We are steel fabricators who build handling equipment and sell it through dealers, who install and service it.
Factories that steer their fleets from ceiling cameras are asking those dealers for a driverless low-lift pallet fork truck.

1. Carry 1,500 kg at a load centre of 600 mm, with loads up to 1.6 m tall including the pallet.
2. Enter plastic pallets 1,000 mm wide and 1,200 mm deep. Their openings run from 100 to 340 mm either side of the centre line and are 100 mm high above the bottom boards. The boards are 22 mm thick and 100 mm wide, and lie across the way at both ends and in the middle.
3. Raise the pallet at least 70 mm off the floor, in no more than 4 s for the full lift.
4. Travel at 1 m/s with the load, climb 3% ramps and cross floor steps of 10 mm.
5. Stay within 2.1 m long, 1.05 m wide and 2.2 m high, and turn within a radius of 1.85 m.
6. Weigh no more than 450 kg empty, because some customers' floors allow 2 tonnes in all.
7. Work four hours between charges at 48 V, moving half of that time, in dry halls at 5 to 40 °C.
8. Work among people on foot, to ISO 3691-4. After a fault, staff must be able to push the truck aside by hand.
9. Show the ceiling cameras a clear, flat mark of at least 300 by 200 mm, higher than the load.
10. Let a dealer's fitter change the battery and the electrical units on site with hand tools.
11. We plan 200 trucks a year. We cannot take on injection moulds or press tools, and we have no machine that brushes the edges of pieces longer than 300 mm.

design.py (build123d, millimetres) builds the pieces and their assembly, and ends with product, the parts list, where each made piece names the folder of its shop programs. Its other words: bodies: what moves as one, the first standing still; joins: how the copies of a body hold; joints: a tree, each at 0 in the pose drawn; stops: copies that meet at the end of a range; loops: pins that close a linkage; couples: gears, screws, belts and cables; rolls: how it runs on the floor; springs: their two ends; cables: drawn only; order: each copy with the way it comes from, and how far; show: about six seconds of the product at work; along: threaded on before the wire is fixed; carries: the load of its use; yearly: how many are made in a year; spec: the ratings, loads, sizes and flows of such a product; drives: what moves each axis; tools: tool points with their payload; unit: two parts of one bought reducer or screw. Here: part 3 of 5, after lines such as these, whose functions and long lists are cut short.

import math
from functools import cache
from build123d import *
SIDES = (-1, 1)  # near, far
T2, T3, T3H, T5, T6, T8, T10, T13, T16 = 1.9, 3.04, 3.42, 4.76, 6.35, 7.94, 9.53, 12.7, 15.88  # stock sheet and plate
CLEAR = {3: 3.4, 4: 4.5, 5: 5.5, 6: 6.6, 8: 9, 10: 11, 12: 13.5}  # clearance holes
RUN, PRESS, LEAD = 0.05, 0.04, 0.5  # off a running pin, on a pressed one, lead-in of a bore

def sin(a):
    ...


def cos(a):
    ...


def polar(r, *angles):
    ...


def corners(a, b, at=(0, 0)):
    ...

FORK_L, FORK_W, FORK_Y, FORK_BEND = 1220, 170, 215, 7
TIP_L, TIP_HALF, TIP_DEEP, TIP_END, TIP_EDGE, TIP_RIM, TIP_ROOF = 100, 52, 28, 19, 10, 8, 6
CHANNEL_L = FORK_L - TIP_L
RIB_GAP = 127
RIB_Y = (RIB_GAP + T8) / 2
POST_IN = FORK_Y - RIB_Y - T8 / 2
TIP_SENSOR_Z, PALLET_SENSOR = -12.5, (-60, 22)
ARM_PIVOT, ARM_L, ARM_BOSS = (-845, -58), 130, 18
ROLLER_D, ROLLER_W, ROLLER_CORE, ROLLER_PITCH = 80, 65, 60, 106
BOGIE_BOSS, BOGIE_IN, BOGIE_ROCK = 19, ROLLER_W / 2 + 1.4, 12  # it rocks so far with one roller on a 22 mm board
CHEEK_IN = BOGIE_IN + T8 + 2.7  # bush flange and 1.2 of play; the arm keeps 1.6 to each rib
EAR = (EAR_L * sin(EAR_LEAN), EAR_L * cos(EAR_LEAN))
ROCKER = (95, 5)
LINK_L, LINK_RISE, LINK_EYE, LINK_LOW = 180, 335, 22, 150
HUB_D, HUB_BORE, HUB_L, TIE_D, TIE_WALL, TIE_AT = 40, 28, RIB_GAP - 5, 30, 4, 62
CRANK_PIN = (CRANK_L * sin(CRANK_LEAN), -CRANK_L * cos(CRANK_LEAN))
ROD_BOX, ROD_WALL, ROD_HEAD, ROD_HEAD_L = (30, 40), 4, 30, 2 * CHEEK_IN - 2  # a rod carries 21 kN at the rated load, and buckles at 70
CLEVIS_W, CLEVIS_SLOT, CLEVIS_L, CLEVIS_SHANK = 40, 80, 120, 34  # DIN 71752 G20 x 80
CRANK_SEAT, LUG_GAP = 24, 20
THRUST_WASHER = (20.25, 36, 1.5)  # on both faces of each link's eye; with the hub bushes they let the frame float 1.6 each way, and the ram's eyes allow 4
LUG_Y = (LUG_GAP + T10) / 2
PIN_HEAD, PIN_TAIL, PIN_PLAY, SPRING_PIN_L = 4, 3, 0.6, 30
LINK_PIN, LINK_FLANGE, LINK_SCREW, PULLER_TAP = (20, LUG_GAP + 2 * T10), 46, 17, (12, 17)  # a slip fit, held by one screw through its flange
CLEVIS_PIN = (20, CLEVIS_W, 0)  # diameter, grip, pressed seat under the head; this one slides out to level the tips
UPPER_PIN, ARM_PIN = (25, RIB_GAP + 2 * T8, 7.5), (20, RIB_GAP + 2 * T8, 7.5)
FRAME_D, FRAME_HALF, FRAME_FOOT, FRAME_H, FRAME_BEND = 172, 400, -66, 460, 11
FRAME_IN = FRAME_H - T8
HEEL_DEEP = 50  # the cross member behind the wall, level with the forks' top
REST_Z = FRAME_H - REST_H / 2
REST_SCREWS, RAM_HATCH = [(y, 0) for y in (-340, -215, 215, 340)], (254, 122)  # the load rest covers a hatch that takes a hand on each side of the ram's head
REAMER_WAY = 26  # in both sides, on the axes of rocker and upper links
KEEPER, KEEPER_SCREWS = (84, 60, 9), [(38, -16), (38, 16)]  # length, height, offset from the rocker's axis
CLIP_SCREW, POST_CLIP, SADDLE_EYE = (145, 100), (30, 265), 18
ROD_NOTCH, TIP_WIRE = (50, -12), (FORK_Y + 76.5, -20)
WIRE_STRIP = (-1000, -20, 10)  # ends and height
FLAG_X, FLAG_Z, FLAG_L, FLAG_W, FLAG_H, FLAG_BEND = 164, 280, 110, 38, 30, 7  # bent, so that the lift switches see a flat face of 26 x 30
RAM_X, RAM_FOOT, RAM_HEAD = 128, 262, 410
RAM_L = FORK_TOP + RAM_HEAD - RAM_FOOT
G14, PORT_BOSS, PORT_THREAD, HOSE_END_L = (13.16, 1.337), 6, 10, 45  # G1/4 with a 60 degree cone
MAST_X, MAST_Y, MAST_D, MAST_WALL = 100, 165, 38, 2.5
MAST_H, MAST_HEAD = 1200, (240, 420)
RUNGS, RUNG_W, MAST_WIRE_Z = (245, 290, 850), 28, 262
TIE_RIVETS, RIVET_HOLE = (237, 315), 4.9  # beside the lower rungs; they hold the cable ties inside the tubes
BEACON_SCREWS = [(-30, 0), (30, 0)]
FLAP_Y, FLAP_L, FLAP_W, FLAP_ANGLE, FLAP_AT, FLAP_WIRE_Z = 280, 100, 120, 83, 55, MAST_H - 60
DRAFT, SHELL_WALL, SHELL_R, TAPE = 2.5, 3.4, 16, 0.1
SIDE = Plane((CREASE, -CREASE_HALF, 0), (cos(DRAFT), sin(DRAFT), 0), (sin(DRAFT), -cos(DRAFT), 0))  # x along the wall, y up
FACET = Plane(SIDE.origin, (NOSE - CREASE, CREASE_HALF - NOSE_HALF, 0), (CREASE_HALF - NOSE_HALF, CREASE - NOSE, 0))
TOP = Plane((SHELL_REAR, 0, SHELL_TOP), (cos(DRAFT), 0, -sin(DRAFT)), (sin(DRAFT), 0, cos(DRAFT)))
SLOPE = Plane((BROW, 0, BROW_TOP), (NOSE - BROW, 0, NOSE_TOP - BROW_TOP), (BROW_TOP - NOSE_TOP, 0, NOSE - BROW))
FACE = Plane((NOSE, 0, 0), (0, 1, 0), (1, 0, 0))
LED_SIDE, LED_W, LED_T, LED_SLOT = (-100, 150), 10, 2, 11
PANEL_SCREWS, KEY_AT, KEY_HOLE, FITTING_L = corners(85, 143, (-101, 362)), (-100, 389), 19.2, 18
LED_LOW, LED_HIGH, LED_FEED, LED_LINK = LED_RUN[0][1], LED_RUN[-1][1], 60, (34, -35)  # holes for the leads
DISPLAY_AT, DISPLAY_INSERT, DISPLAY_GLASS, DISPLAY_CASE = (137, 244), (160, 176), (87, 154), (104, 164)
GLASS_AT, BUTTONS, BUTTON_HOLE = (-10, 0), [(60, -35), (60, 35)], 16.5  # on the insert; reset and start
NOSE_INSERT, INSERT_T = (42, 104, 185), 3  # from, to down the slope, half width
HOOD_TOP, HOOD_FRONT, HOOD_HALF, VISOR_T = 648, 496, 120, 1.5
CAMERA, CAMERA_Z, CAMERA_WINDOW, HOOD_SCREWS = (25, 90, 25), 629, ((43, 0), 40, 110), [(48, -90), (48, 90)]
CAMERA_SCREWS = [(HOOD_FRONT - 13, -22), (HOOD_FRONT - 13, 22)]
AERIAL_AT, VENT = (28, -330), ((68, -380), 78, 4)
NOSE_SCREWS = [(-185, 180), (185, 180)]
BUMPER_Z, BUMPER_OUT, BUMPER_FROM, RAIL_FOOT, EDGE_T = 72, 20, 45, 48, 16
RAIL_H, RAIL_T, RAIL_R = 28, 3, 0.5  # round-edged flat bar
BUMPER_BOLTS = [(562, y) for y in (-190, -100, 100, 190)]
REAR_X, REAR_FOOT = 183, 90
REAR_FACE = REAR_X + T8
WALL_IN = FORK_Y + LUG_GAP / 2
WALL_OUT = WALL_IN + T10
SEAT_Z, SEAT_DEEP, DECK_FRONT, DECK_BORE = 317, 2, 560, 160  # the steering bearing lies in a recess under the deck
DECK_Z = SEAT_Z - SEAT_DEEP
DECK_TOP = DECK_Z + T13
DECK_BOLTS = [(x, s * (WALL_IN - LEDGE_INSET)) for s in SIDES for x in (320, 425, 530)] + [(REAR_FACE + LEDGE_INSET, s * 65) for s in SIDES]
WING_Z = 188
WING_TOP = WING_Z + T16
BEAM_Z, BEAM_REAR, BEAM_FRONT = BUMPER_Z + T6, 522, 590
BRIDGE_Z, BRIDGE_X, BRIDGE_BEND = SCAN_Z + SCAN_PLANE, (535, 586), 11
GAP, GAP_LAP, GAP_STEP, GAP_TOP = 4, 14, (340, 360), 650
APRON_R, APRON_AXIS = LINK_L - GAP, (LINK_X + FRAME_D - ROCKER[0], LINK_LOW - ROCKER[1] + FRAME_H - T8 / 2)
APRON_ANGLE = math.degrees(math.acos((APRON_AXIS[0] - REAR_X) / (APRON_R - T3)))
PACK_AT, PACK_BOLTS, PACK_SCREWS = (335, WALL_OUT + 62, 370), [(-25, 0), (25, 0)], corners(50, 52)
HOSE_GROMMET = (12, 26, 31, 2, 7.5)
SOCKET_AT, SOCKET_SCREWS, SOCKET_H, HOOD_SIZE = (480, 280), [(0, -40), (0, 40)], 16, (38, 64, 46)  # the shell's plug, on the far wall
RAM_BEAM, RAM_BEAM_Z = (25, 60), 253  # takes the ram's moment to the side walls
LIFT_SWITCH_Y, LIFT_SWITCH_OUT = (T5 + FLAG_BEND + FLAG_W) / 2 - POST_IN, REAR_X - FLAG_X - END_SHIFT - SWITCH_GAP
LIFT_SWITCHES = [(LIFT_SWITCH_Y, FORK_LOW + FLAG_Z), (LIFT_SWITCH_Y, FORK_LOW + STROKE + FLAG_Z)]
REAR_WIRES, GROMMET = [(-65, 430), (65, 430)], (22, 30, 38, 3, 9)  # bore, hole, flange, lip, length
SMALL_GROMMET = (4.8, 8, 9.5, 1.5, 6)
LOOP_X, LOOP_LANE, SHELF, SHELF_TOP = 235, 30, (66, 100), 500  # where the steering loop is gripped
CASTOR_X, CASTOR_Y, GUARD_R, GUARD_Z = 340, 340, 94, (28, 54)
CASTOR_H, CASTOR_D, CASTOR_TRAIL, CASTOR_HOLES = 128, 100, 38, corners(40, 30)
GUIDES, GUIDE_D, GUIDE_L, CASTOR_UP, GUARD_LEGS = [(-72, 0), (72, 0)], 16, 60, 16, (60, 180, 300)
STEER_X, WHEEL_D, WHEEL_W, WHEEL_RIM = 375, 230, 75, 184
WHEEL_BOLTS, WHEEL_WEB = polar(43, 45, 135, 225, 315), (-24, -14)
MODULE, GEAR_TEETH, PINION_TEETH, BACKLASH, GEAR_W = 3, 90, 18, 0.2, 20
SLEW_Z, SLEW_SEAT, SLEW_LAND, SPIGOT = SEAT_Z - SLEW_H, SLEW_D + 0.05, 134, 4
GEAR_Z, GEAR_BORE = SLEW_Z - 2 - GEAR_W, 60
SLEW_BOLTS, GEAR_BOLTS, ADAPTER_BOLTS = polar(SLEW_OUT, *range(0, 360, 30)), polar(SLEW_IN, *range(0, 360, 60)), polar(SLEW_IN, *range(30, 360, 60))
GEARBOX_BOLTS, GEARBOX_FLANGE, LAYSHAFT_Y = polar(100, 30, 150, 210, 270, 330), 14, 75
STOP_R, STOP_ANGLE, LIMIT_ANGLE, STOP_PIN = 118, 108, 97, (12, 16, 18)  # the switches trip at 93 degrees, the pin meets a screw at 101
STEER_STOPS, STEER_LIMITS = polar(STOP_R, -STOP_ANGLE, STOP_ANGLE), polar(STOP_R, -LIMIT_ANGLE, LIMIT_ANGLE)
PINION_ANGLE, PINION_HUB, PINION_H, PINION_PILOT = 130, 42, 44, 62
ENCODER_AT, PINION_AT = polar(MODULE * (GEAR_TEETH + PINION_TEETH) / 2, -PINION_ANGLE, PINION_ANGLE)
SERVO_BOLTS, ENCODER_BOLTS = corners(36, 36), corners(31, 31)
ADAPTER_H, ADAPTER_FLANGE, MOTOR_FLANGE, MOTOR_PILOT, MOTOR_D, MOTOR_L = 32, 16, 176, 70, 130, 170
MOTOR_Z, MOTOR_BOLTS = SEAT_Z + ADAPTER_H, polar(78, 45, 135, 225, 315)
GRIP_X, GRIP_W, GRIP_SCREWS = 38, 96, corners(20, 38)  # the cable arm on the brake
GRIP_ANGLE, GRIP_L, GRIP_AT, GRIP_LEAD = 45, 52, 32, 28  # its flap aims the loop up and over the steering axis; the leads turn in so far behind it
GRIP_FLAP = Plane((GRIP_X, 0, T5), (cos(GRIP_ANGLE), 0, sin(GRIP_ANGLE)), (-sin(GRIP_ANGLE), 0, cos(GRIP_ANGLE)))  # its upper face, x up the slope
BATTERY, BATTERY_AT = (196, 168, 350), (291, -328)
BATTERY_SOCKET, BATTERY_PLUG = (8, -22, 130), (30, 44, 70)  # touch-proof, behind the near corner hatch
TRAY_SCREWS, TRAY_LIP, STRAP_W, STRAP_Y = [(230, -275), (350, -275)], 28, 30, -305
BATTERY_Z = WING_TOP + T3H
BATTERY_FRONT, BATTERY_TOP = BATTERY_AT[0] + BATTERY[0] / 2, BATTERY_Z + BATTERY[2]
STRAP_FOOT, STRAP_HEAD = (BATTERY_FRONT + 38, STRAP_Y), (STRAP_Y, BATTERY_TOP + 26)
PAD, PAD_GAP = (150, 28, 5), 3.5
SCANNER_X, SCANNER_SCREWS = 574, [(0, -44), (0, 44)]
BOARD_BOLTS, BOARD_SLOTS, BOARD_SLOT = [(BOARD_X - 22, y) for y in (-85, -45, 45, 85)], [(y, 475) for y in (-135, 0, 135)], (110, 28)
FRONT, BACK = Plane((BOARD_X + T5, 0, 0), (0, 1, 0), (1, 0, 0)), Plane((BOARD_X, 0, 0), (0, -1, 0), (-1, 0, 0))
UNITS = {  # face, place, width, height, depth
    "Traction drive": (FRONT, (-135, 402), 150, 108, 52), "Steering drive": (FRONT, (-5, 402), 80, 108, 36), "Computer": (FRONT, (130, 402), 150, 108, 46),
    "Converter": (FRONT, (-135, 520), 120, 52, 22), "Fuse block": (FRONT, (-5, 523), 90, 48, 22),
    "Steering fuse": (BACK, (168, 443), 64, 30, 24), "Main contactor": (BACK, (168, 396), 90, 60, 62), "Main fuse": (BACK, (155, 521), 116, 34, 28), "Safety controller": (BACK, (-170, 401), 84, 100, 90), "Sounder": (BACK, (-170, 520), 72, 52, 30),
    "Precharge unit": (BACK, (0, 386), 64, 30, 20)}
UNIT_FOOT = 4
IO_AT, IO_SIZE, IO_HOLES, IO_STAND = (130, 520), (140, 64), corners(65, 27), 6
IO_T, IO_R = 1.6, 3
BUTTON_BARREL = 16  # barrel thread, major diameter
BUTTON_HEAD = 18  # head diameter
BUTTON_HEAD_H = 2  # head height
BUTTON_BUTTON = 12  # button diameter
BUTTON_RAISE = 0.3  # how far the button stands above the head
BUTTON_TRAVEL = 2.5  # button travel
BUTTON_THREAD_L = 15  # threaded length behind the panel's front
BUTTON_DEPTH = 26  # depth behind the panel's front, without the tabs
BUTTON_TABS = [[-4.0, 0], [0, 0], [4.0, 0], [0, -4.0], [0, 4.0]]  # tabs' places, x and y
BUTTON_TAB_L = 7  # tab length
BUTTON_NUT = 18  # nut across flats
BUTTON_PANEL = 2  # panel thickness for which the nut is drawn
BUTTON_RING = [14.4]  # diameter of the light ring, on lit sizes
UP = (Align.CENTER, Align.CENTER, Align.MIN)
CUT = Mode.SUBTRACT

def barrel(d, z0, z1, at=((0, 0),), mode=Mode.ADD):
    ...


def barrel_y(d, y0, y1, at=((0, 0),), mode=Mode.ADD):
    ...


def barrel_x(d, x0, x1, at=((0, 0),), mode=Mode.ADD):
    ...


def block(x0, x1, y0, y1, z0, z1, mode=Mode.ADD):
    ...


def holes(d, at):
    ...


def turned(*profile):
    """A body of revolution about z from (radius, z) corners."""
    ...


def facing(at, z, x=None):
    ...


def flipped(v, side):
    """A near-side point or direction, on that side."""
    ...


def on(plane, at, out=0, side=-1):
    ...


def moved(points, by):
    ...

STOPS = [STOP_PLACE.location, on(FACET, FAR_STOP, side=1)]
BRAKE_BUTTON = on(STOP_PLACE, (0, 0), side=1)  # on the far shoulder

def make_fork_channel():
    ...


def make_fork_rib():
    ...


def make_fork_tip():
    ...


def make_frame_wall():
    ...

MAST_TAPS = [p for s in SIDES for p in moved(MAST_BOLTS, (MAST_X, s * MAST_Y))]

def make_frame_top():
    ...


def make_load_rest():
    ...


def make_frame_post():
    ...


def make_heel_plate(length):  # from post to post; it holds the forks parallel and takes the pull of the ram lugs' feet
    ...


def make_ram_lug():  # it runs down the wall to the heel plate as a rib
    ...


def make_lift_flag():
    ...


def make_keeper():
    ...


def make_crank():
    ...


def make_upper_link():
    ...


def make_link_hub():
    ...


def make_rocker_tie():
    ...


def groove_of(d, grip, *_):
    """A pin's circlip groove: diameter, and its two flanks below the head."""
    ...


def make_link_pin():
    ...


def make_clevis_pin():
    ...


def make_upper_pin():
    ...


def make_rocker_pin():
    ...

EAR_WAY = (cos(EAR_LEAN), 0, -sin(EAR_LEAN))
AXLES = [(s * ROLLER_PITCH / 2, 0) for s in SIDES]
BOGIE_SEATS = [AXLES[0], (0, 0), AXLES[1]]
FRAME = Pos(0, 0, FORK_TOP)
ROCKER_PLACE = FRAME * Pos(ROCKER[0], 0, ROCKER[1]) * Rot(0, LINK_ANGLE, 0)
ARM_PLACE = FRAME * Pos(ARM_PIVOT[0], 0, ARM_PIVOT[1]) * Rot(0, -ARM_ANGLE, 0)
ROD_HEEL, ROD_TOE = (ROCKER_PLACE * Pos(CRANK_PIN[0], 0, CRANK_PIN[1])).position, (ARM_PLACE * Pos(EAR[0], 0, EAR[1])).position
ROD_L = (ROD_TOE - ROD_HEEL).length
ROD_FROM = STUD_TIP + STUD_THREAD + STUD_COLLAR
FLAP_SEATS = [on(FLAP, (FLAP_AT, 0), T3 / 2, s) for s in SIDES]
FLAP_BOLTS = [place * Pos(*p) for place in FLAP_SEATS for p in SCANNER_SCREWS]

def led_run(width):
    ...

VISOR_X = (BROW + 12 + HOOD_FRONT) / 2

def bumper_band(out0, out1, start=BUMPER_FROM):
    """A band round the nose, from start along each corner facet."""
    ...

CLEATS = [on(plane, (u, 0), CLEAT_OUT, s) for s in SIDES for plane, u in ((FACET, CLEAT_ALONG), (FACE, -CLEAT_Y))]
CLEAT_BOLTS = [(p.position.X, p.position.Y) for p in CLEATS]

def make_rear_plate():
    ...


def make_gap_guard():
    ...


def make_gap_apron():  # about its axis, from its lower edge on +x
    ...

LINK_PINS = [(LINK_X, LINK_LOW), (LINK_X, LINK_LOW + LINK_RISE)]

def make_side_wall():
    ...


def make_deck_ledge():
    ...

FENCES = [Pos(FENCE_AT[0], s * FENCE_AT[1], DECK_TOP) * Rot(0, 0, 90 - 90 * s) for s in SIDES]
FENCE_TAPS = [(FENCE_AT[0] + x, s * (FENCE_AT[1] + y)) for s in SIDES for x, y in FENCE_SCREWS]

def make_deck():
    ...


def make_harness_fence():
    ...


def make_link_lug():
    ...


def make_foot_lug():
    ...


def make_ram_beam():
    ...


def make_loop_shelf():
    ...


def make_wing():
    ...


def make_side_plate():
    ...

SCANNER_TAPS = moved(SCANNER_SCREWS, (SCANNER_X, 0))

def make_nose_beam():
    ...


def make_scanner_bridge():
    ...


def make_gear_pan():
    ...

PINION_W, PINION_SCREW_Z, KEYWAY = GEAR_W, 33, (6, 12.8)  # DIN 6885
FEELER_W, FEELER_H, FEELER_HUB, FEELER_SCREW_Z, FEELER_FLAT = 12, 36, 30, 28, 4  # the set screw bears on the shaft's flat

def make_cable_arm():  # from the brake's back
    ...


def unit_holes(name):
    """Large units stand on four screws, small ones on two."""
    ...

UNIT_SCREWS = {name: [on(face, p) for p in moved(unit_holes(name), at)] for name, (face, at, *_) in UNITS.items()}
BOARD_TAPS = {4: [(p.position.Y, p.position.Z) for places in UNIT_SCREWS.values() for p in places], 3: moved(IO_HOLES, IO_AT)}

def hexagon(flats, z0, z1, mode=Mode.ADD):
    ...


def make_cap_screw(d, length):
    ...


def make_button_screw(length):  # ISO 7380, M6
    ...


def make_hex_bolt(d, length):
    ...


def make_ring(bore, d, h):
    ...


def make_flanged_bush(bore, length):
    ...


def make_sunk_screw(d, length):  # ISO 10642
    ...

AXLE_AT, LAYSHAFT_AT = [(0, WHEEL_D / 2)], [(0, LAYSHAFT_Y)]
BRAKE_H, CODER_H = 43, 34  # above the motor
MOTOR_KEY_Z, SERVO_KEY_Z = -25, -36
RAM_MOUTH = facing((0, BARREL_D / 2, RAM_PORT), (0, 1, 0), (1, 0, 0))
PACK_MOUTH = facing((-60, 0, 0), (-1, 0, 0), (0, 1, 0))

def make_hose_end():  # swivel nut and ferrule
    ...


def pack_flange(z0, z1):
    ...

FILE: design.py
@cache
def make_pack_motor():  # with its contactor
    with BuildPart() as motor:
        barrel(112, 22, 185)
        fillet(motor.edges().group_by(Axis.Z)[-1], 10)
        pack_flange(22, 30)
        barrel(CLEAR[6], 22, 30, PACK_SCREWS, CUT)
        barrel(118, 150, 172)
        block(-22, 22, 50, 90, 110, 165)
        barrel(8, 165, 177, [(-11, 74), (11, 74)])
    return motor.part


@cache
def make_pack_tank():
    with BuildPart() as tank:
        barrel(114, -150, -22)
        fillet(tank.edges().group_by(Axis.Z)[0], 14)
        pack_flange(-30, -22)
        barrel(CLEAR[6], -30, -22, PACK_SCREWS, CUT)
        barrel_x(26, 40, 88, [(10, -50)])
        barrel(30, -64, -10, [(88, 10)])  # filler and breather
        barrel(108, -140, -22, mode=CUT)
    return tank.part


@cache
def make_pack_valve():  # lowering solenoid, from its seat
    with BuildPart() as valve:
        barrel(20, -18, 0)
        hexagon(24, 0, 8)
        barrel(38, 8, 50)
        barrel(14, 50, 60)  # knob that lowers the forks by hand
        block(-13, 13, -44, -15, 16, 42)  # plug
    return valve.part


# Bought: electrics

PLUG_SEAT, PLUG_NOSE = Pos(BATTERY[0] / 2 + BATTERY_SOCKET[0], *BATTERY_SOCKET[1:]), (14, 34, 56)


@cache
def make_battery():
    with BuildPart() as battery:
        with BuildSketch():
            RectangleRounded(*BATTERY[:2], 8)
        extrude(amount=BATTERY[2])
        fillet(battery.edges().group_by(Axis.Z)[0], 4)
        block(-60, 60, 38, 76, BATTERY[2] - 40, BATTERY[2], CUT)  # sunk handle
        barrel_x(14, -60, 60, [(57, BATTERY[2] - 8)])
        with Locations(PLUG_SEAT):
            Box(BATTERY_SOCKET[0], BATTERY_PLUG[1] + 6, BATTERY_PLUG[2] + 6, align=(Align.MAX, Align.CENTER, Align.CENTER))
            Box(*PLUG_NOSE, align=(Align.MAX, Align.CENTER, Align.CENTER), mode=CUT)
    return battery.part


@cache
def make_battery_plug():
    deep, wide, high = BATTERY_PLUG
    with BuildPart() as body:
        block(0, deep, -wide / 2, wide / 2, -high / 2, high / 2)
        fillet(body.edges().filter_by(Axis.X), 3)
        Box(*[size - 0.4 for size in PLUG_NOSE], align=(Align.MAX, Align.CENTER, Align.CENTER))
        block(deep, deep + 8, -4, 4, -high / 2, high / 2)  # grip
        block(deep + 8, deep + 14, -12, 12, -high / 2, high / 2)
    return body.part


@cache
def make_shell_socket():
    with BuildPart() as socket:
        with BuildSketch():
            RectangleRounded(HOOD_SIZE[0], 92, 4)
            holes(CLEAR[4], SOCKET_SCREWS)
        extrude(amount=UNIT_FOOT)
        with BuildSketch():
            RectangleRounded(*HOOD_SIZE[:2], 4)
        extrude(amount=SOCKET_H)
        block(-13, 13, -26, 26, UNIT_FOOT, SOCKET_H, CUT)
    return socket.part


@cache
def make_shell_plug():
    with BuildPart() as hood:
        with BuildSketch():
            RectangleRounded(*HOOD_SIZE[:2], 4)
        extrude(amount=HOOD_SIZE[2])
        fillet(hood.edges().group_by(Axis.Z)[-1], 3)
        block(-12.8, 12.8, -25.8, 25.8, -10, 0)
    return hood.part


@cache
def make_battery_pad():
    with BuildPart() as pad:
        Box(*PAD, align=(Align.CENTER, Align.CENTER, Align.MAX))
    return pad.part


@cache
def make_unit(name, fins=0):  # an electronic unit on its flange
    at, w, h, deep = UNITS[name][1:]
    way = 1 if at[1] < BOARD_SLOTS[0][1] else -1
    with BuildPart() as unit:
        with BuildSketch():
            RectangleRounded(w, h, 3)
            holes(CLEAR[4], unit_holes(name))
        extrude(amount=UNIT_FOOT)
        with BuildSketch():
            RectangleRounded(w - 24, h, 4)
        extrude(amount=deep - 6)
        with Locations((0, way * (h / 2 - 11), 0)):  # row of plugs and terminals, toward the slots
            Box(w - 32, 16, deep, align=UP)
        if fins:
            with Locations((0, -11 * way, 0)), GridLocations((w - 34) / (fins - 1), 0, fins, 1):
                Box(3, h - 30, deep, align=UP)
    return unit.part


@cache
def make_scanner():
    with BuildPart() as scanner:
        with BuildSketch():
            RectangleRounded(40, 102, 6)
            holes(CLEAR[5], SCANNER_SCREWS)
        extrude(amount=5)
        with BuildSketch():
            RectangleRounded(70, 70, 8)
        extrude(amount=36)
        add(turned((0, 36), (27, 36), (32, 70), (32, 78), (0, 78)))
    return scanner.part


@cache
def make_proximity_switch():  # from its face
    with BuildPart() as switch:
        barrel(12, 0, 42)
        barrel(9, 42, 50)
    return switch.part


@cache
def make_tip_sensor():
    with BuildPart() as sensor:
        barrel(8, 0, 32)
        barrel(6, 32, 38)
    return sensor.part


@cache
def make_safety_edge():
    with BuildPart() as edge:
        extrude(bumper_band(BUMPER_OUT + RAIL_T + TAPE, BUMPER_OUT + RAIL_T + EDGE_T), amount=RAIL_H + 2, dir=(0, 0, 1))
    return edge.part


@cache
def make_led_bar():
    with BuildPart() as bar:
        Box(LED_SIDE[1], LED_W, LED_T)
    return bar.part


@cache
def make_led_strip():
    with BuildPart() as strip:
        extrude(led_run(LED_W), amount=LED_T / 2, both=True)
    return strip.part


@cache
def make_display():  # from the back of its bezel
    with BuildPart() as display:
        with BuildSketch():
            RectangleRounded(*DISPLAY_CASE, 4)
        extrude(amount=-22)
        with BuildSketch():
            RectangleRounded(*DISPLAY_GLASS, 2)
        extrude(amount=INSERT_T - 0.3)
    return display.part


@cache
def make_camera():  # from the middle of its face
    with BuildPart() as camera:
        with BuildSketch(Plane.YZ):
            RectangleRounded(*CAMERA[1:], 6)
        extrude(amount=-CAMERA[0])
        barrel_x(9, -1, 0, [(y, 0) for y in (-30, -8, 14, 32)], CUT)  # lenses
        barrel(3, CAMERA[2] / 2 - 6, CAMERA[2] / 2, moved(CAMERA_SCREWS, (1 - HOOD_FRONT, 0)), CUT)
    return camera.part


@cache
def make_stop_body():
    with BuildPart() as body:
        barrel(29.5, 0, 11)
        fillet(body.edges().group_by(Axis.Z)[-1], 1.2)
        barrel(22, -13, 0)
        barrel(18.3, 5, 11, mode=CUT)
    return body.part


@cache
def make_stop_head():
    with BuildPart() as head:
        barrel(40, 20, 39)
        fillet(head.edges().group_by(Axis.Z)[-1], 9.5)
        fillet(head.edges().group_by(Axis.Z)[0], 1.5)
        barrel(18.04, 10.2, 21)
    return head.part


@cache
def make_stop_nut():
    with BuildPart() as nut:
        barrel(29, -8, -2)
        barrel(2.9, -8, -2, polar(14.5, *range(0, 360, 30)), CUT)
        Hole(11)
    return nut.part


@cache
def make_stop_contacts():
    with BuildPart() as contacts:
        block(-14.75, 14.75, -14.75, 14.75, -19, -13)
        fillet(contacts.edges().filter_by(Axis.Z), 2)
        for s in SIDES:
            block(s * 0.15, s * 9.85, -19, 19, -47, -19)
        with Locations(*[(x, y, -39) for x, y in corners(5, 19)]):  # wire entries
            Box(4.5, 12, 4.5, mode=CUT)
        barrel(6.5, -47, -44, corners(5, 14), CUT)
        barrel(5.5, -46, -43.6, corners(5, 14))  # terminal screws
        with Locations(*[(x, y, -46) for x, y in corners(5, 14)]):
            Box(5.5, 1, 1.6, mode=CUT)
    return contacts.part


def make_button_body():
    with BuildPart() as body:
        with Locations((0, 0, BUTTON_HEAD_H / 2)):
            Cylinder(BUTTON_HEAD / 2, BUTTON_HEAD_H)
        chamfer(body.edges().sort_by(Axis.Z)[-1], 0.8)
        with Locations((0, 0, -BUTTON_THREAD_L / 2)):
            Cylinder(BUTTON_BARREL / 2, BUTTON_THREAD_L)
        with Locations((0, 0, -BUTTON_DEPTH / 2)):
            Cylinder(BUTTON_BARREL / 2 - 1, BUTTON_DEPTH)  # plastic switch block
        with Locations(*[(x, y, -BUTTON_DEPTH - BUTTON_TAB_L / 2) for x, y in BUTTON_TABS]):
            Box(0.5, 2.2 if BUTTON_BARREL < 14 else 2.8, BUTTON_TAB_L)
        with Locations(*[Location((x, y, -BUTTON_DEPTH - BUTTON_TAB_L + 2), (0, 90, 0)) for x, y in BUTTON_TABS]):
            Cylinder(0.6, 1, mode=Mode.SUBTRACT)
        for ring in BUTTON_RING:  # light ring round the button
            with Locations((0, 0, BUTTON_HEAD_H)):
                Cylinder(ring / 2, 0.5, mode=Mode.SUBTRACT)
        with Locations((0, 0, BUTTON_HEAD_H - 2.6 - BUTTON_TRAVEL)):
            Cylinder(BUTTON_BUTTON / 2 + 0.1, 9, align=(Align.CENTER, Align.CENTER, Align.MIN), mode=Mode.SUBTRACT)
    return body.part


def make_button_button():
    with BuildPart() as button:
        with Locations((0, 0, BUTTON_HEAD_H - 2.5)):
            Cylinder(BUTTON_BUTTON / 2, 2.5 + BUTTON_RAISE, align=(Align.CENTER, Align.CENTER, Align.MIN))
        fillet(button.edges().sort_by(Axis.Z)[-1], 0.25)
    return button.part


def make_button_nut():
    with BuildPart() as nut:
        with BuildSketch(Plane.XY.offset(-BUTTON_PANEL)):
            RegularPolygon(BUTTON_NUT / 2, 6, major_radius=False)
            Circle(BUTTON_BARREL / 2 + 0.04, mode=Mode.SUBTRACT)
        extrude(amount=-3)
    return nut.part


def panel_fitting():
    barrel(24, 0, 4)
    barrel(19, -FITTING_L, 0)


@cache
def make_key_switch():
    with BuildPart() as switch:
        panel_fitting()
        barrel(14, 4, 5)
        block(-1, 1, -4.5, 4.5, 1, 5, CUT)
    return switch.part


@cache
def make_charge_socket():
    with BuildPart() as socket:
        panel_fitting()
        barrel(15, -6, 4, mode=CUT)
        barrel(3, -6, 2, polar(4, 90, 210, 330))
    return socket.part


@cache
def make_stub_aerial():
    with BuildPart() as aerial:
        barrel(8, -14, 0)
        barrel(13, 0, 14)
        with Locations(facing((0, 0, 8), (cos(12), 0, sin(12)))):
            Cylinder(4.5, 32, align=UP)
    return aerial.part


@cache
def make_mast_aerial():
    with BuildPart() as aerial:
        add(turned((0, -T6 - 4), (4, -T6 - 4), (4, 0), (8, 0), (8, 30), (6.5, 34), (5, 148), (3, 150), (0, 150)))
    return aerial.part


@cache
def make_beacon():
    with BuildPart() as beacon:
        barrel(48, 0, 57)
        fillet(beacon.edges().group_by(Axis.Z)[-1], 14)
        barrel(72, 0, 5)
        barrel(CLEAR[3], 0, 5, BEACON_SCREWS, CUT)
    return beacon.part


@cache
def make_cable_saddle():
    with BuildPart() as saddle:
        block(-9, 9, -10, 10, 0, SADDLE_EYE + 9)
        barrel(6, 0, 11, mode=CUT)
        barrel_y(10, -10, 10, [(0, SADDLE_EYE)], CUT)
    return saddle.part


@cache
def make_grommet(bore, hole, flange, lip, length):  # from the back of its flange
    with BuildPart() as grommet:
        barrel(hole, -length, 0)
        barrel(flange, 0, lip)
        Hole(bore / 2)
    return grommet.part


@cache
def make_blanking_plug():  # from the back of its thin rim
    with BuildPart() as blank:
        barrel(REAMER_WAY, -T6 - 1, 0)
        barrel(REAMER_WAY + 3, 0, 0.8)
        barrel(REAMER_WAY - 4, -T6 - 1, -1, mode=CUT)
    return blank.part


@cache
def make_slot_trim():
    length, width = BOARD_SLOT
    with BuildPart() as trim:
        for grow, amount, mode in ((0, -T5, Mode.ADD), (6, 1.5, Mode.ADD), (-3, T5, CUT)):
            with BuildSketch():
                SlotOverall(length + grow, width + grow)
            extrude(amount=amount, both=mode == CUT, mode=mode)
    return trim.part


@cache
def make_gland(d, bore, flats, h):  # from the seat of its hexagon
    with BuildPart() as gland:
        barrel(0.96 * flats, 0, h)
        fillet(gland.edges().group_by(Axis.Z)[-1], 0.2 * flats)
        barrel(d, -8, 0)
        hexagon(flats, 0, 0.24 * h)
        hexagon(flats, 0.3 * h, 0.64 * h)
        Hole(bore / 2)
    return gland.part


@cache
def make_wire_strip():  # as squeezed from 12 between rib and flange, where it keeps the tip wire in
    half = (FORK_W / 2 - T5 - RIB_Y - T8 / 2) / 2
    with BuildPart() as strip:
        block(*WIRE_STRIP[:2], -half, half, -WIRE_STRIP[2], 0)
    return strip.part


# Places of the copies; the near side comes first

DOWN = Rot(180, 0, 0)
PX, NX, PY, NY, PZ, NZ = (1, 0, 0), (-1, 0, 0), (0, 1, 0), (0, -1, 0), (0, 0, 1), (0, 0, -1)


def across(x, y, z, way):
    """Its z along y, towards way."""
    return facing((x, y, z), (0, way, 0), (1, 0, 0))


def each_fork(*places):
    return [Pos(0, s * FORK_Y, 0) * p for s in SIDES for p in places]


def spots(points, z, turn=Pos()):
    return [Pos(x, y, z) * turn for x, y in points]


def clipped(pins, size):
    return [p * Pos(0, 0, groove_of(*size)[2] + 0.05) for p in pins]


LINK_PLACE = Pos(0, 0, LINK_RISE) * ROCKER_PLACE
ROD_WAY = (ROD_TOE - ROD_HEEL).normalized()
ROD_PLACE = Pos(ROD_HEEL) * Rot(0, math.degrees(math.asin(ROD_WAY.Z)), 0)
BOGIE = Pos((ARM_PLACE * Pos(-ARM_L, 0, 0)).position)
ROLLERS = [BOGIE * Pos(x, 0, 0) for x, _ in AXLES]
HEEL = FRAME * Pos(T6 + HEEL_DEEP / 2, 0, -T13)
MAST = FRAME * Pos(MAST_X, 0, FRAME_H)
STEER = Pos(STEER_X, 0, 0)
MOTOR = STEER * Pos(0, 0, MOTOR_Z)
SERVO, ENCODER = (STEER * Pos(*at, DECK_TOP) for at in (PINION_AT, ENCODER_AT))
SERVO_TURN, ENCODER_TURN = Rot(0, 0, PINION_ANGLE - 180), Rot(0, 0, 180 - PINION_ANGLE)
PINION, FEELER = SERVO * Pos(0, 0, GEAR_Z + 1 - DECK_TOP) * SERVO_TURN, ENCODER * Pos(0, 0, GEAR_Z + 4 - DECK_TOP) * ENCODER_TURN
CASTORS = [Pos(CASTOR_X, s * CASTOR_Y, 0) for s in SIDES]
RAM, PACK = Pos(RAM_X, 0, RAM_FOOT), Pos(PACK_AT)
LINK_PIN_PLACES = [*[across(x, s * WALL_OUT, z, s) for s in SIDES for x, z in LINK_PINS], RAM * across(0, LINK_PIN[1] / 2, 0, 1), RAM * across(0, LINK_PIN[1] / 2, RAM_L, 1) * Rot(0, 0, 180)]
CLEVIS_PIN_PLACES = [across(ROD_HEEL.X, s * (FORK_Y + CLEVIS_W / 2), ROD_HEEL.Z, s) for s in SIDES]
UPPER_PIN_PLACES = [FRAME * across(ROCKER[0], s * (FORK_Y - UPPER_PIN[1] / 2), ROCKER[1] + LINK_RISE, -s) for s in SIDES]

ARM_PIN_PLACES = [FRAME * across(ARM_PIVOT[0], s * (FORK_Y + ARM_PIN[1] / 2), ARM_PIVOT[1], s) for s in SIDES]
LIFT_SWITCH_PLACES = [facing((REAR_X - LIFT_SWITCH_OUT, y, z), (1, 0, 0)) for y, z in LIFT_SWITCHES]
STEER_SWITCH_PLACES = [STEER * p for p in spots(STEER_LIMITS, DECK_Z - 5)]
TIP_SENSOR_PLACES = each_fork(FRAME * facing((1 - FORK_L, 0, TIP_SENSOR_Z), (1, 0, 0), (0, 1, 0)))
PALLET_SENSOR_PLACE = FRAME * facing((1, *PALLET_SENSOR), PX, PY)
CHEEK_Y = CHEEK_IN + T16 / 2
GRIP = MOTOR * Pos(0, 0, MOTOR_L + BRAKE_H)
GRIP_SEATS = {lane: GRIP * on(GRIP_FLAP, (GRIP_AT, lane * LOOP_LANE)) for lane in (-1, 0, 1)}
HEAD = MAST * Pos(0, 0, MAST_H)
SOCKET = across(SOCKET_AT[0], WALL_OUT, SOCKET_AT[1], 1)
BUTTON_PLACES = [*[on(TOP, p, TAPE + INSERT_T) for p in moved(BUTTONS, DISPLAY_AT)], BRAKE_BUTTON]
RIVET_PLACES = [MAST * across(0, s * (MAST_Y - MAST_D / 2), z, -s) for s in SIDES for z in TIE_RIVETS]
IO_PLACE = on(FRONT, IO_AT, IO_STAND)

AT = {
    "Rear plate": [Pos(REAR_X, 0, 0)],
    "Side wall": [Pos(0, s * (WALL_IN + T10 / 2), 0) for s in SIDES],
    "Gap guard": [Pos(0, s * (FRAME_HALF + GAP + T3 / 2), 0) for s in SIDES],
    "Gap apron": [across(APRON_AXIS[0], 0, APRON_AXIS[1], 1) * Rot(0, 0, 180 - APRON_ANGLE)],
    "Deck ledge": [Pos(0, 0, DECK_Z - T13)],
    "Deck": [STEER * Pos(0, 0, DECK_Z)],
    "Deck bolt": spots(DECK_BOLTS, DECK_TOP),
    "Link lug": [Pos(x, s * (FORK_Y - LUG_Y), z) for s in SIDES for x, z in LINK_PINS],
    "Foot lug": [RAM * Pos(0, s * LUG_Y, 0) for s in SIDES],
    "Wing": [Pos(0, 0, WING_Z + T16 / 2) * turn for turn in (Pos(), DOWN)],
    "Side plate": [SIDE.offset(-SHELL_WALL - T8 / 2).location, Plane(flipped(SIDE.offset(-SHELL_WALL - T8 / 2).origin, 1), flipped(SIDE.x_dir, 1), -flipped(SIDE.z_dir, 1)).location],
    "Nose beam": [Pos()],
    "Scanner bridge": [Pos()],
    "Ram beam": [Pos(REAR_FACE + RAM_BEAM[0] / 2, 0, RAM_BEAM_Z)],
    "Gear pan": [Pos()],
    "Loop shelf": [Pos(LOOP_X, 0, SHELF_TOP - T8)],
    "Harness fence": FENCES,
    "Fence screw": spots(FENCE_TAPS, DECK_TOP + T3),
    "Cable arm": [GRIP],
    "Cable arm screw": [GRIP * p for p in spots(GRIP_SCREWS, T5)],
    "Large gland": [Pos(LOOP_X, 0, SHELF_TOP), GRIP_SEATS[0] * Rot(0, 0, 90)],
    "Small gland": [*[Pos(LOOP_X, s * LOOP_LANE, SHELF_TOP) for s in SIDES], *[GRIP_SEATS[s] * Rot(0, 0, 90) for s in SIDES]],
    "Fork channel": each_fork(FRAME),
    "Fork rib": each_fork(*[FRAME * Pos(0, s * RIB_Y, 0) for s in SIDES]),
    "Fork tip": each_fork(FRAME * Pos(-CHANNEL_L, 0, 0)),
    "Frame wall": [FRAME],
    "Frame top": [FRAME * Pos(0, 0, FRAME_IN)],
    "Load rest": [FRAME * Pos(0, 0, REST_Z)],
    "Rest screw": [FRAME * facing((-T8, y, REST_Z + z), NX) for y, z in REST_SCREWS],
    "Frame post": each_fork(*[FRAME * Pos(0, s * RIB_Y, 0) for s in SIDES]),
    "Heel plate": [HEEL],
    "Heel web": each_fork(HEEL),
    "Ram lug": [FRAME * Pos(0, s * LUG_Y, 0) for s in SIDES],
    "Lift flag": [FRAME * Pos(FLAG_X, -POST_IN, FLAG_Z)],
    "Rocker pin": [FRAME * across(ROCKER[0], s * FRAME_HALF, ROCKER[1], s) for s in SIDES],
    "Keeper": [FRAME * across(ROCKER[0], s * FRAME_HALF, ROCKER[1], s) for s in SIDES],
    "Keeper bolt": [FRAME * across(ROCKER[0], s * (FRAME_HALF + T5), ROCKER[1], s) for s in SIDES],
    "Keeper screw": [FRAME * across(x, s * (FRAME_HALF + T5), z, s) for s in SIDES for x, z in moved(KEEPER_SCREWS, ROCKER)],
    "Cable saddle": [FRAME * across(CLIP_SCREW[0], s * (FRAME_HALF - T6), CLIP_SCREW[1], -s) for s in SIDES] + [FRAME * across(POST_CLIP[0], s * POST_IN, POST_CLIP[1], -s) for s in SIDES],
    "Saddle screw": [FRAME * across(CLIP_SCREW[0], s * FRAME_HALF, CLIP_SCREW[1], s) for s in SIDES] + [FRAME * across(POST_CLIP[0], s * (POST_IN + T8), POST_CLIP[1], s) for s in SIDES],
    "Grommet": [facing((REAR_FACE, *at), PX) for at in REAR_WIRES],
    "Hose grommet": [facing((REAR_X, *PACK_AT[1:]), NX)],
    "Hose end": [place * Pos(0, 0, PORT_BOSS + 1) for place in (RAM * RAM_MOUTH, PACK * PACK_MOUTH)],
    "Blanking plug": [FRAME * across(ROCKER[0], s * FRAME_HALF, ROCKER[1] + LINK_RISE, s) for s in SIDES],
    "Small grommet": [*[FRAME * facing((T6, s * TIP_WIRE[0], TIP_WIRE[1]), PX) for s in SIDES], *[MAST * across(0, s * (MAST_Y - MAST_D / 2), MAST_WIRE_Z, -s) for s in SIDES],
                      *[MAST * across(0, s * (MAST_Y + MAST_D / 2), FLAP_WIRE_Z, s) for s in SIDES]],
    "Wire strip": [FRAME * Pos(0, s * (FORK_Y + (RIB_Y + T8 / 2 + FORK_W / 2 - T5) / 2), TIP_WIRE[1] - 2.5) for s in SIDES],
    "Crank": each_fork(ROCKER_PLACE),
    "Upper link": each_fork(LINK_PLACE),
    "Link hub": each_fork(*[p * across(0, 0, 0, 1) for p in (ROCKER_PLACE, LINK_PLACE)]),
    "Rocker tie": [ROCKER_PLACE * across(TIE_AT, 0, 0, 1)],
    "Hub bush": each_fork(*[p * across(0, s * HUB_L / 2, 0, s) for p in (ROCKER_PLACE, LINK_PLACE) for s in SIDES]),
    "Eye bush": each_fork(*[p * across(LINK_L, -7.5, 0, 1) for p in (ROCKER_PLACE, LINK_PLACE)]),
    "Thrust washer": each_fork(*[p * across(LINK_L, s * T16 / 2, 0, s) for p in (ROCKER_PLACE, LINK_PLACE) for s in SIDES]),
    "Crank bush": each_fork(ROCKER_PLACE * across(CRANK_PIN[0], -7.5, CRANK_PIN[1], 1)),
    "Link pin": LINK_PIN_PLACES,
    "Clevis pin": CLEVIS_PIN_PLACES,
    "Upper pin": UPPER_PIN_PLACES,
    "Arm pin": ARM_PIN_PLACES,
    "Link pin screw": [p * Pos(LINK_SCREW, 0, PIN_HEAD) for p in LINK_PIN_PLACES],
    "Clevis ring": clipped(CLEVIS_PIN_PLACES, CLEVIS_PIN),
    "Upper circlip": clipped(UPPER_PIN_PLACES, UPPER_PIN),
    "Arm circlip": clipped(ARM_PIN_PLACES, ARM_PIN),
    "Clevis": each_fork(ROD_PLACE),
    "Jam nut": each_fork(ROD_PLACE * facing((-CLEVIS_L, 0, 0), (-1, 0, 0), (0, 1, 0))),
    "Rod stud": each_fork(ROD_PLACE * facing((-ROD_FROM, 0, 0), (-1, 0, 0))),
    "Rod tube": each_fork(ROD_PLACE * facing((-ROD_FROM, 0, 0), (-1, 0, 0), (0, 0, -1))),
    "Rod head": each_fork(ROD_PLACE * Pos(-ROD_L, 0, 0)),
    "Rod bush": each_fork(*[ROD_PLACE * across(-ROD_L, s * (ROD_HEAD_L / 2 - LEAD), 0, -s) for s in SIDES]),
    "Arm cheek": each_fork(*[ARM_PLACE * Pos(0, s * CHEEK_Y, 0) for s in SIDES]),
    "Arm bush": each_fork(*[ARM_PLACE * p for s in SIDES for p in (across(0, s * (CHEEK_IN + T16), 0, s), across(-ARM_L, s * CHEEK_IN, 0, -s))]),
    "Rod pin": each_fork(ARM_PLACE * facing((EAR[0], 0, EAR[1]), (0, 1, 0), EAR_WAY)),
    "Cheek spring pin": each_fork(*[ARM_PLACE * facing((EAR[0], s * CHEEK_Y, EAR[1]), EAR_WAY) * Pos(0, 0, SPRING_PIN_L / 2) for s in SIDES]),
    "Bogie plate": each_fork(*[BOGIE * Pos(0, s * (BOGIE_IN + T8 / 2), 0) for s in SIDES]),
    "Trunnion": each_fork(BOGIE * facing((0, 0, 0), PY, PZ)),
    "Roller axle": each_fork(*[p * facing((0, 0, 0), (0, 1, 0), (0, 0, 1)) for p in ROLLERS]),
    "Axle spring pin": each_fork(*[BOGIE * Pos(x, s * (BOGIE_IN + T8 / 2), SPRING_PIN_L / 2) for x, _ in BOGIE_SEATS for s in SIDES]),
    "Roller shim": each_fork(*[p * across(0, s * ROLLER_W / 2, 0, s) for p in ROLLERS for s in SIDES]),
    "Bearing inner ring": each_fork(*[p * across(0, s * ROLLER_W / 2, 0, -s) for p in ROLLERS for s in SIDES]),
    "Bearing outer ring": each_fork(*[p * across(0, s * ROLLER_W / 2, 0, -s) for p in ROLLERS for s in SIDES]),
    "Roller core": each_fork(*[p * across(0, 0, 0, 1) for p in ROLLERS]),
    "Roller tyre": each_fork(*[p * across(0, 0, 0, 1) for p in ROLLERS]),
    "Tip sensor": TIP_SENSOR_PLACES,
    "Pallet sensor": [PALLET_SENSOR_PLACE],
    "Sensor nut": [*[p * Pos(0, 0, TIP_RIM + 1) for p in TIP_SENSOR_PLACES], PALLET_SENSOR_PLACE * Pos(0, 0, T6 - 1)],
    "Ram barrel": [RAM],
    "Ram": [RAM],
    "Pump block": [PACK], "Pump motor": [PACK], "Oil tank": [PACK], "Lowering valve": [PACK * across(10, 62, 0, 1)],
    "Pack screw": [PACK * p for p in spots(PACK_SCREWS, 30) + spots(PACK_SCREWS, -30, DOWN)],
    "Pack bolt": [across(x, WALL_IN, z, -1) for x, z in moved(PACK_BOLTS, PACK_AT[::2])],
    "Slewing outer ring": [STEER * Pos(0, 0, SLEW_Z)],
    "Slewing inner ring": [STEER * Pos(0, 0, SLEW_Z)],
    "Slewing screw": [STEER * p for p in spots(SLEW_BOLTS, SLEW_Z + 8.6, DOWN)],
    "Steering gear": [STEER * Pos(0, 0, GEAR_Z)],
    "Gear screw": [STEER * p for p in spots(GEAR_BOLTS, GEAR_Z + 9, DOWN)],
    "Stop pin": [STEER * Pos(STOP_R, 0, GEAR_Z + GEAR_W)],
    "Gear shield": [STEER * Pos(0, 0, GEAR_Z - T2)],
    "Stop screw": [STEER * p for p in spots(STEER_STOPS, DECK_TOP)],
    "Gearbox housing": [STEER], "Gearbox input": [STEER], "Gearbox layshaft": [STEER], "Gearbox output": [STEER],
    "Gearbox screw": [STEER * p for p in spots(GEARBOX_BOLTS, GEAR_Z - T2 - GEARBOX_FLANGE, DOWN)],
    "Drive hub": [STEER * Pos(0, 0, WHEEL_D / 2)],
    "Drive tyre": [STEER * across(0, 0, WHEEL_D / 2, 1)],
    "Wheel bolt": [STEER * across(x, WHEEL_WEB[0], z, -1) for x, z in moved(WHEEL_BOLTS, AXLE_AT[0])],
    "Motor adapter": [STEER * Pos(0, 0, SEAT_Z)],
    "Adapter screw": [STEER * p for p in spots(ADAPTER_BOLTS, MOTOR_Z - 9)],
    "Motor housing": [MOTOR], "Motor stator": [MOTOR], "Motor rotor": [MOTOR],
    "Brake magnet": [MOTOR * Pos(0, 0, MOTOR_L)], "Brake disc": [MOTOR * Pos(0, 0, MOTOR_L)], "Motor encoder": [GRIP * Rot(0, 0, 90)],
    "Motor screw": [MOTOR * p for p in spots(MOTOR_BOLTS, 12)],
    "Key": [MOTOR * Pos(6, 0, MOTOR_KEY_Z), SERVO * SERVO_TURN * Pos(6.5, 0, SERVO_KEY_Z)],
    "Steering servo case": [SERVO],
    "Steering servo shaft": [SERVO * SERVO_TURN],
    "Servo screw": [SERVO * p for p in spots(SERVO_BOLTS, 8)],
    "Steering pinion": [PINION],
    "Pinion set screw": [PINION * across(0, 20, PINION_SCREW_Z, 1)],
    "Steering encoder case": [ENCODER],
    "Steering encoder shaft": [ENCODER * ENCODER_TURN],
    "Encoder screw": [ENCODER * p for p in spots(ENCODER_BOLTS, 8)],
    "Measuring gear": [FEELER],
    "Gear set screw": [FEELER * across(0, FEELER_FLAT + 10, FEELER_SCREW_Z, 1)],
    "Proximity switch": LIFT_SWITCH_PLACES + STEER_SWITCH_PLACES,
    "Switch nut": [p * Pos(0, 0, LIFT_SWITCH_OUT + T8) for p in LIFT_SWITCH_PLACES] + [p * Pos(0, 0, 5 + T13) for p in STEER_SWITCH_PLACES],
    "Castor carrier": [p * Pos(0, 0, CASTOR_H) for p in CASTORS],
    "Castor guard": [p * Rot(0, 0, -s * 150) for p, s in zip(CASTORS, SIDES)],
    "Guide sleeve": [p * q for p in CASTORS for q in spots(GUIDES, CASTOR_H + T8)],
    "Castor spring": [p * q for p in CASTORS for q in spots(GUIDES, CASTOR_H + T8)],
    "Guide screw": [p * q for p in CASTORS for q in spots(GUIDES, WING_Z, DOWN)],
    "Castor plate": [p * Pos(0, 0, CASTOR_H) for p in CASTORS],
    "Castor fork": [p * Pos(0, 0, CASTOR_H) for p in CASTORS],
    "Castor wheel": [p * Pos(0, 0, CASTOR_H) for p in CASTORS],
    "Castor screw": [p * q for p in CASTORS for q in spots(CASTOR_HOLES, CASTOR_H - 3, DOWN)],
    "Battery tray": [Pos(0, 0, WING_TOP)],
    "Tray screw": spots(TRAY_SCREWS, BATTERY_Z),
    "Battery": [Pos(*BATTERY_AT, BATTERY_Z)],
    "Battery plug": [Pos(*BATTERY_AT, BATTERY_Z) * PLUG_SEAT],
    "Battery strap": [Pos()],
    "Battery pad": [Pos(BATTERY_AT[0], STRAP_Y, BATTERY_TOP + PAD_GAP)],
    "Strap screw": [Pos(*STRAP_FOOT, WING_TOP + T3), facing((REAR_FACE + T3, *STRAP_HEAD), (1, 0, 0))],
    "Electrical panel": [Pos()],
    "Slot trim": [on(FRONT, p) for p in BOARD_SLOTS],
    "Panel foot screw": spots(BOARD_BOLTS, DECK_TOP + T5),
    **{name: [on(face, at)] for name, (face, at, *_) in UNITS.items()},
    "Unit screw": [p * Pos(0, 0, UNIT_FOOT) for places in UNIT_SCREWS.values() for p in places],
    "Standoff": [on(FRONT, p) for p in BOARD_TAPS[3]],
    "IO board": [IO_PLACE],
    "Board screw": [IO_PLACE * p for p in spots(IO_HOLES, IO_T)],
    "Scanner": [Pos(SCANNER_X, 0, BRIDGE_Z) * DOWN],
    "Scanner screw": spots(SCANNER_TAPS, BRIDGE_Z - 5, DOWN),
    "Shell socket": [SOCKET],
    "Socket screw": [SOCKET * p for p in spots(SOCKET_SCREWS, UNIT_FOOT)],
    "Shell plug": [SOCKET * Pos(0, 0, SOCKET_H)],
    "Shell": [Pos()],
    "Nose washer": [on(FACE, p) for p in NOSE_SCREWS],
    "Nose screw": [on(FACE, p, 1.6) for p in NOSE_SCREWS],
    "Near panel": [Pos()], "Far panel": [Pos()], "Near diffuser": [Pos()], "Far diffuser": [Pos()],
    "Panel washer": [on(SIDE, p, T2, s) for s in SIDES for p in PANEL_SCREWS],
    "Panel screw": [on(SIDE, p, T2 + 1.6, s) for s in SIDES for p in PANEL_SCREWS],
    "LED bar": [on(SIDE, (LED_SIDE[0], z), TAPE + LED_T / 2, s) for s in SIDES for z in (LED_LOW, LED_HIGH)],
    "LED strip": [FACET.offset(TAPE + LED_T / 2).location, Plane(flipped(FACET.offset(TAPE + LED_T / 2).origin, 1), flipped(FACET.x_dir, 1), -flipped(FACET.z_dir, 1)).location],
    "Key switch": [on(SIDE, KEY_AT, T2)],
    "Charge socket": [on(SIDE, KEY_AT, T2, 1)],
    "Fitting nut": [on(SIDE, KEY_AT, -4, s) for s in SIDES],
    "Stop legend": STOPS,
    "Stop button body": [p * Pos(0, 0, 1) for p in STOPS],
    "Stop button head": [p * Pos(0, 0, 1) for p in STOPS],
    "Stop button contacts": [p * Pos(0, 0, 1) for p in STOPS],
    "Stop button nut": [p * Pos(0, 0, 2 - SHELL_WALL) for p in STOPS],
    "Top insert": [on(TOP, DISPLAY_AT, TAPE)],
    "Display": [on(TOP, DISPLAY_AT, TAPE) * Pos(*GLASS_AT)],
    "Push button body": BUTTON_PLACES,
    "Push button head": BUTTON_PLACES,
    "Push button nut": [place * Pos(0, 0, BUTTON_PANEL - SHELL_WALL) for place in (*[on(TOP, p) for p in moved(BUTTONS, DISPLAY_AT)], BRAKE_BUTTON)],
    "Nose insert": [on(SLOPE, (0, 0), TAPE)],
    "Camera hood": [Pos()],
    "Camera": [Pos(HOOD_FRONT - 1, 0, CAMERA_Z)],
    "Camera screw": spots(CAMERA_SCREWS, HOOD_TOP - 3.2),
    "Camera visor": [Pos(VISOR_X, 0, HOOD_TOP)],
    "Hood screw": [on(SLOPE, p, -SHELL_WALL) * DOWN for p in HOOD_SCREWS],
    "Stub aerial": [on(TOP, AERIAL_AT)],
    "Aerial nut": [on(TOP, AERIAL_AT, -SHELL_WALL - 4)],
    "Bumper plate": [Pos(0, 0, BUMPER_Z)],
    "Bumper washer": spots(BUMPER_BOLTS, BUMPER_Z, DOWN),
    "Bumper bolt": spots(BUMPER_BOLTS, BUMPER_Z - 1.6, DOWN),
    "Bumper rail": [Pos(0, 0, RAIL_FOOT)],
    "Rail cleat": [facing((*p, BUMPER_Z), (0, 0, 1), q.x_axis.direction) for p, q in zip(CLEAT_BOLTS, CLEATS)],
    "Cleat screw": spots(CLEAT_BOLTS, BEAM_Z),
    "Safety edge": [Pos(0, 0, RAIL_FOOT - 1)],
    "Mast tube": [MAST * Pos(0, s * MAST_Y, 0) * Rot(0, 0, 90 + 90 * s) for s in SIDES],
    "Mast foot": [MAST * Pos(0, s * MAST_Y, 0) for s in SIDES],
    "Mast gusset": [MAST * Pos(0, s * MAST_Y, T8) * Rot(0, 0, a) * Pos(MAST_D / 2, 0, 0) for s in SIDES for a in (0, 180)],
    "Mast rung": [MAST * Pos(0, 0, z) for z in RUNGS],
    "Mast head": [HEAD],
    "Mast rivet": RIVET_PLACES,
    "Rivet mandrel": RIVET_PLACES,
    "Flank scanner": [HEAD * p for p in FLAP_SEATS],
    "Flank screw": [HEAD * p * Pos(0, 0, 5) for p in FLAP_BOLTS],
    "Flank nut": [HEAD * p * Pos(0, 0, -T3) * DOWN for p in FLAP_BOLTS],
    "Mast screw": [FRAME * p for p in spots(MAST_TAPS, FRAME_H + T8)],
    "Mast aerial": [MAST * Pos(0, 0, RUNGS[1] + T6)],
    "Beacon": [MAST * Pos(0, -MAST_Y, MAST_H + T3)],
    "Beacon screw": [MAST * p for p in spots(moved(BEACON_SCREWS, (0, -MAST_Y)), MAST_H + T3 + 5)],
}

if __name__ == "__main__":
    assembly = Compound(children=[
        *[place * make_rear_plate() for place in AT["Rear plate"]],  # Rear plate
        *[place * make_side_wall() for place in AT["Side wall"]],  # Side wall
        *[place * make_gap_guard() for place in AT["Gap guard"]],  # Gap guard
        *[place * make_gap_apron() for place in AT["Gap apron"]],  # Gap apron
        *[place * make_deck_ledge() for place in AT["Deck ledge"]],  # Deck ledge
        *[place * make_deck() for place in AT["Deck"]],  # Deck
        *[place * make_hex_bolt(10, 25) for place in AT["Deck bolt"]],  # Deck bolt
        *[place * make_link_lug() for place in AT["Link lug"]],  # Link lug
        *[place * make_foot_lug() for place in AT["Foot lug"]],  # Foot lug
        *[place * make_wing() for place in AT["Wing"]],  # Wing
        *[place * make_side_plate() for place in AT["Side plate"]],  # Side plate
        *[place * make_nose_beam() for place in AT["Nose beam"]],  # Nose beam
        *[place * make_scanner_bridge() for place in AT["Scanner bridge"]],  # Scanner bridge
        *[place * make_ram_beam() for place in AT["Ram beam"]],  # Ram beam
        *[place * make_gear_pan() for place in AT["Gear pan"]],  # Gear pan
        *[place * make_loop_shelf() for place in AT["Loop shelf"]],  # Loop shelf
        *[place * make_harness_fence() for place in AT["Harness fence"]],  # Harness fence
        *[place * make_cap_screw(6, 12) for place in AT["Fence screw"]],  # Fence screw
        *[place * make_cable_arm() for place in AT["Cable arm"]],  # Cable arm
        *[place * make_cap_screw(5, 12) for place in AT["Cable arm screw"]],  # Cable arm screw
        *[place * make_gland(20, 12, 25, 27) for place in AT["Large gland"]],  # Large gland
        *[place * make_gland(12, 6, 15, 22) for place in AT["Small gland"]],  # Small gland
        *[place * make_wire_strip() for place in AT["Wire strip"]],  # Wire strip
        *[place * make_fork_channel() for place in AT["Fork channel"]],  # Fork channel
        *[place * make_fork_rib() for place in AT["Fork rib"]],  # Fork rib
        *[place * make_fork_tip() for place in AT["Fork tip"]],  # Fork tip
        *[place * make_frame_wall() for place in AT["Frame wall"]],  # Frame wall
        *[place * make_frame_top() for place in AT["Frame top"]],  # Frame top
        *[place * make_load_rest() for place in AT["Load rest"]],  # Load rest
        *[place * make_sunk_screw(6, 16) for place in AT["Rest screw"]],  # Rest screw
        *[place * make_frame_post() for place in AT["Frame post"]],  # Frame post
        *[place * make_heel_plate(2 * POST_IN) for place in AT["Heel plate"]],  # Heel plate
        *[place * make_heel_plate(RIB_GAP) for place in AT["Heel web"]],  # Heel web
        *[place * make_ram_lug() for place in AT["Ram lug"]],  # Ram lug
        *[place * make_lift_flag() for place in AT["Lift flag"]],  # Lift flag
        *[place * make_rocker_pin() for place in AT["Rocker pin"]],  # Rocker pin
        *[place * make_keeper() for place in AT["Keeper"]],  # Keeper
        *[place * make_hex_bolt(10, 20) for place in AT["Keeper bolt"]],  # Keeper bolt
        *[place * make_cap_screw(6, 12) for place in AT["Keeper screw"]],  # Keeper screw
        *[place * make_cable_saddle() for place in AT["Cable saddle"]],  # Cable saddle
        *[place * make_button_screw(16) for place in AT["Saddle screw"]],  # Saddle screw
        *[place * make_grommet(*GROMMET) for place in AT["Grommet"]],  # Grommet
        *[place * make_grommet(*HOSE_GROMMET) for place in AT["Hose grommet"]],  # Hose grommet
        *[place * make_hose_end() for place in AT["Hose end"]],  # Hose end
        *[place * make_blanking_plug() for place in AT["Blanking plug"]],  # Blanking plug
        *[place * make_grommet(*SMALL_GROMMET) for place in AT["Small grommet"]],  # Small grommet
        *[place * make_crank() for place in AT["Crank"]],  # Crank
        *[place * make_upper_link() for place in AT["Upper link"]],  # Upper link
        *[place * make_link_hub() for place in AT["Link hub"]],  # Link hub
        *[place * make_rocker_tie() for place in AT["Rocker tie"]],  # Rocker tie
        *[place * make_flanged_bush(25, 21.5) for place in AT["Hub bush"]],  # Hub bush
        *[place * make_ring(20, 23, 15) for place in AT["Eye bush"]],  # Eye bush
        *[place * make_ring(*THRUST_WASHER) for place in AT["Thrust washer"]],  # Thrust washer
        *[place * make_ring(CLEVIS_PIN[0], CRANK_SEAT, 15) for place in AT["Crank bush"]],  # Crank bush
        *[place * make_link_pin() for place in AT["Link pin"]],  # Link pin
        *[place * make_clevis_pin() for place in AT["Clevis pin"]],  # Clevis pin
        *[place * make_upper_pin() for place in AT["Upper pin"]],  # Upper pin
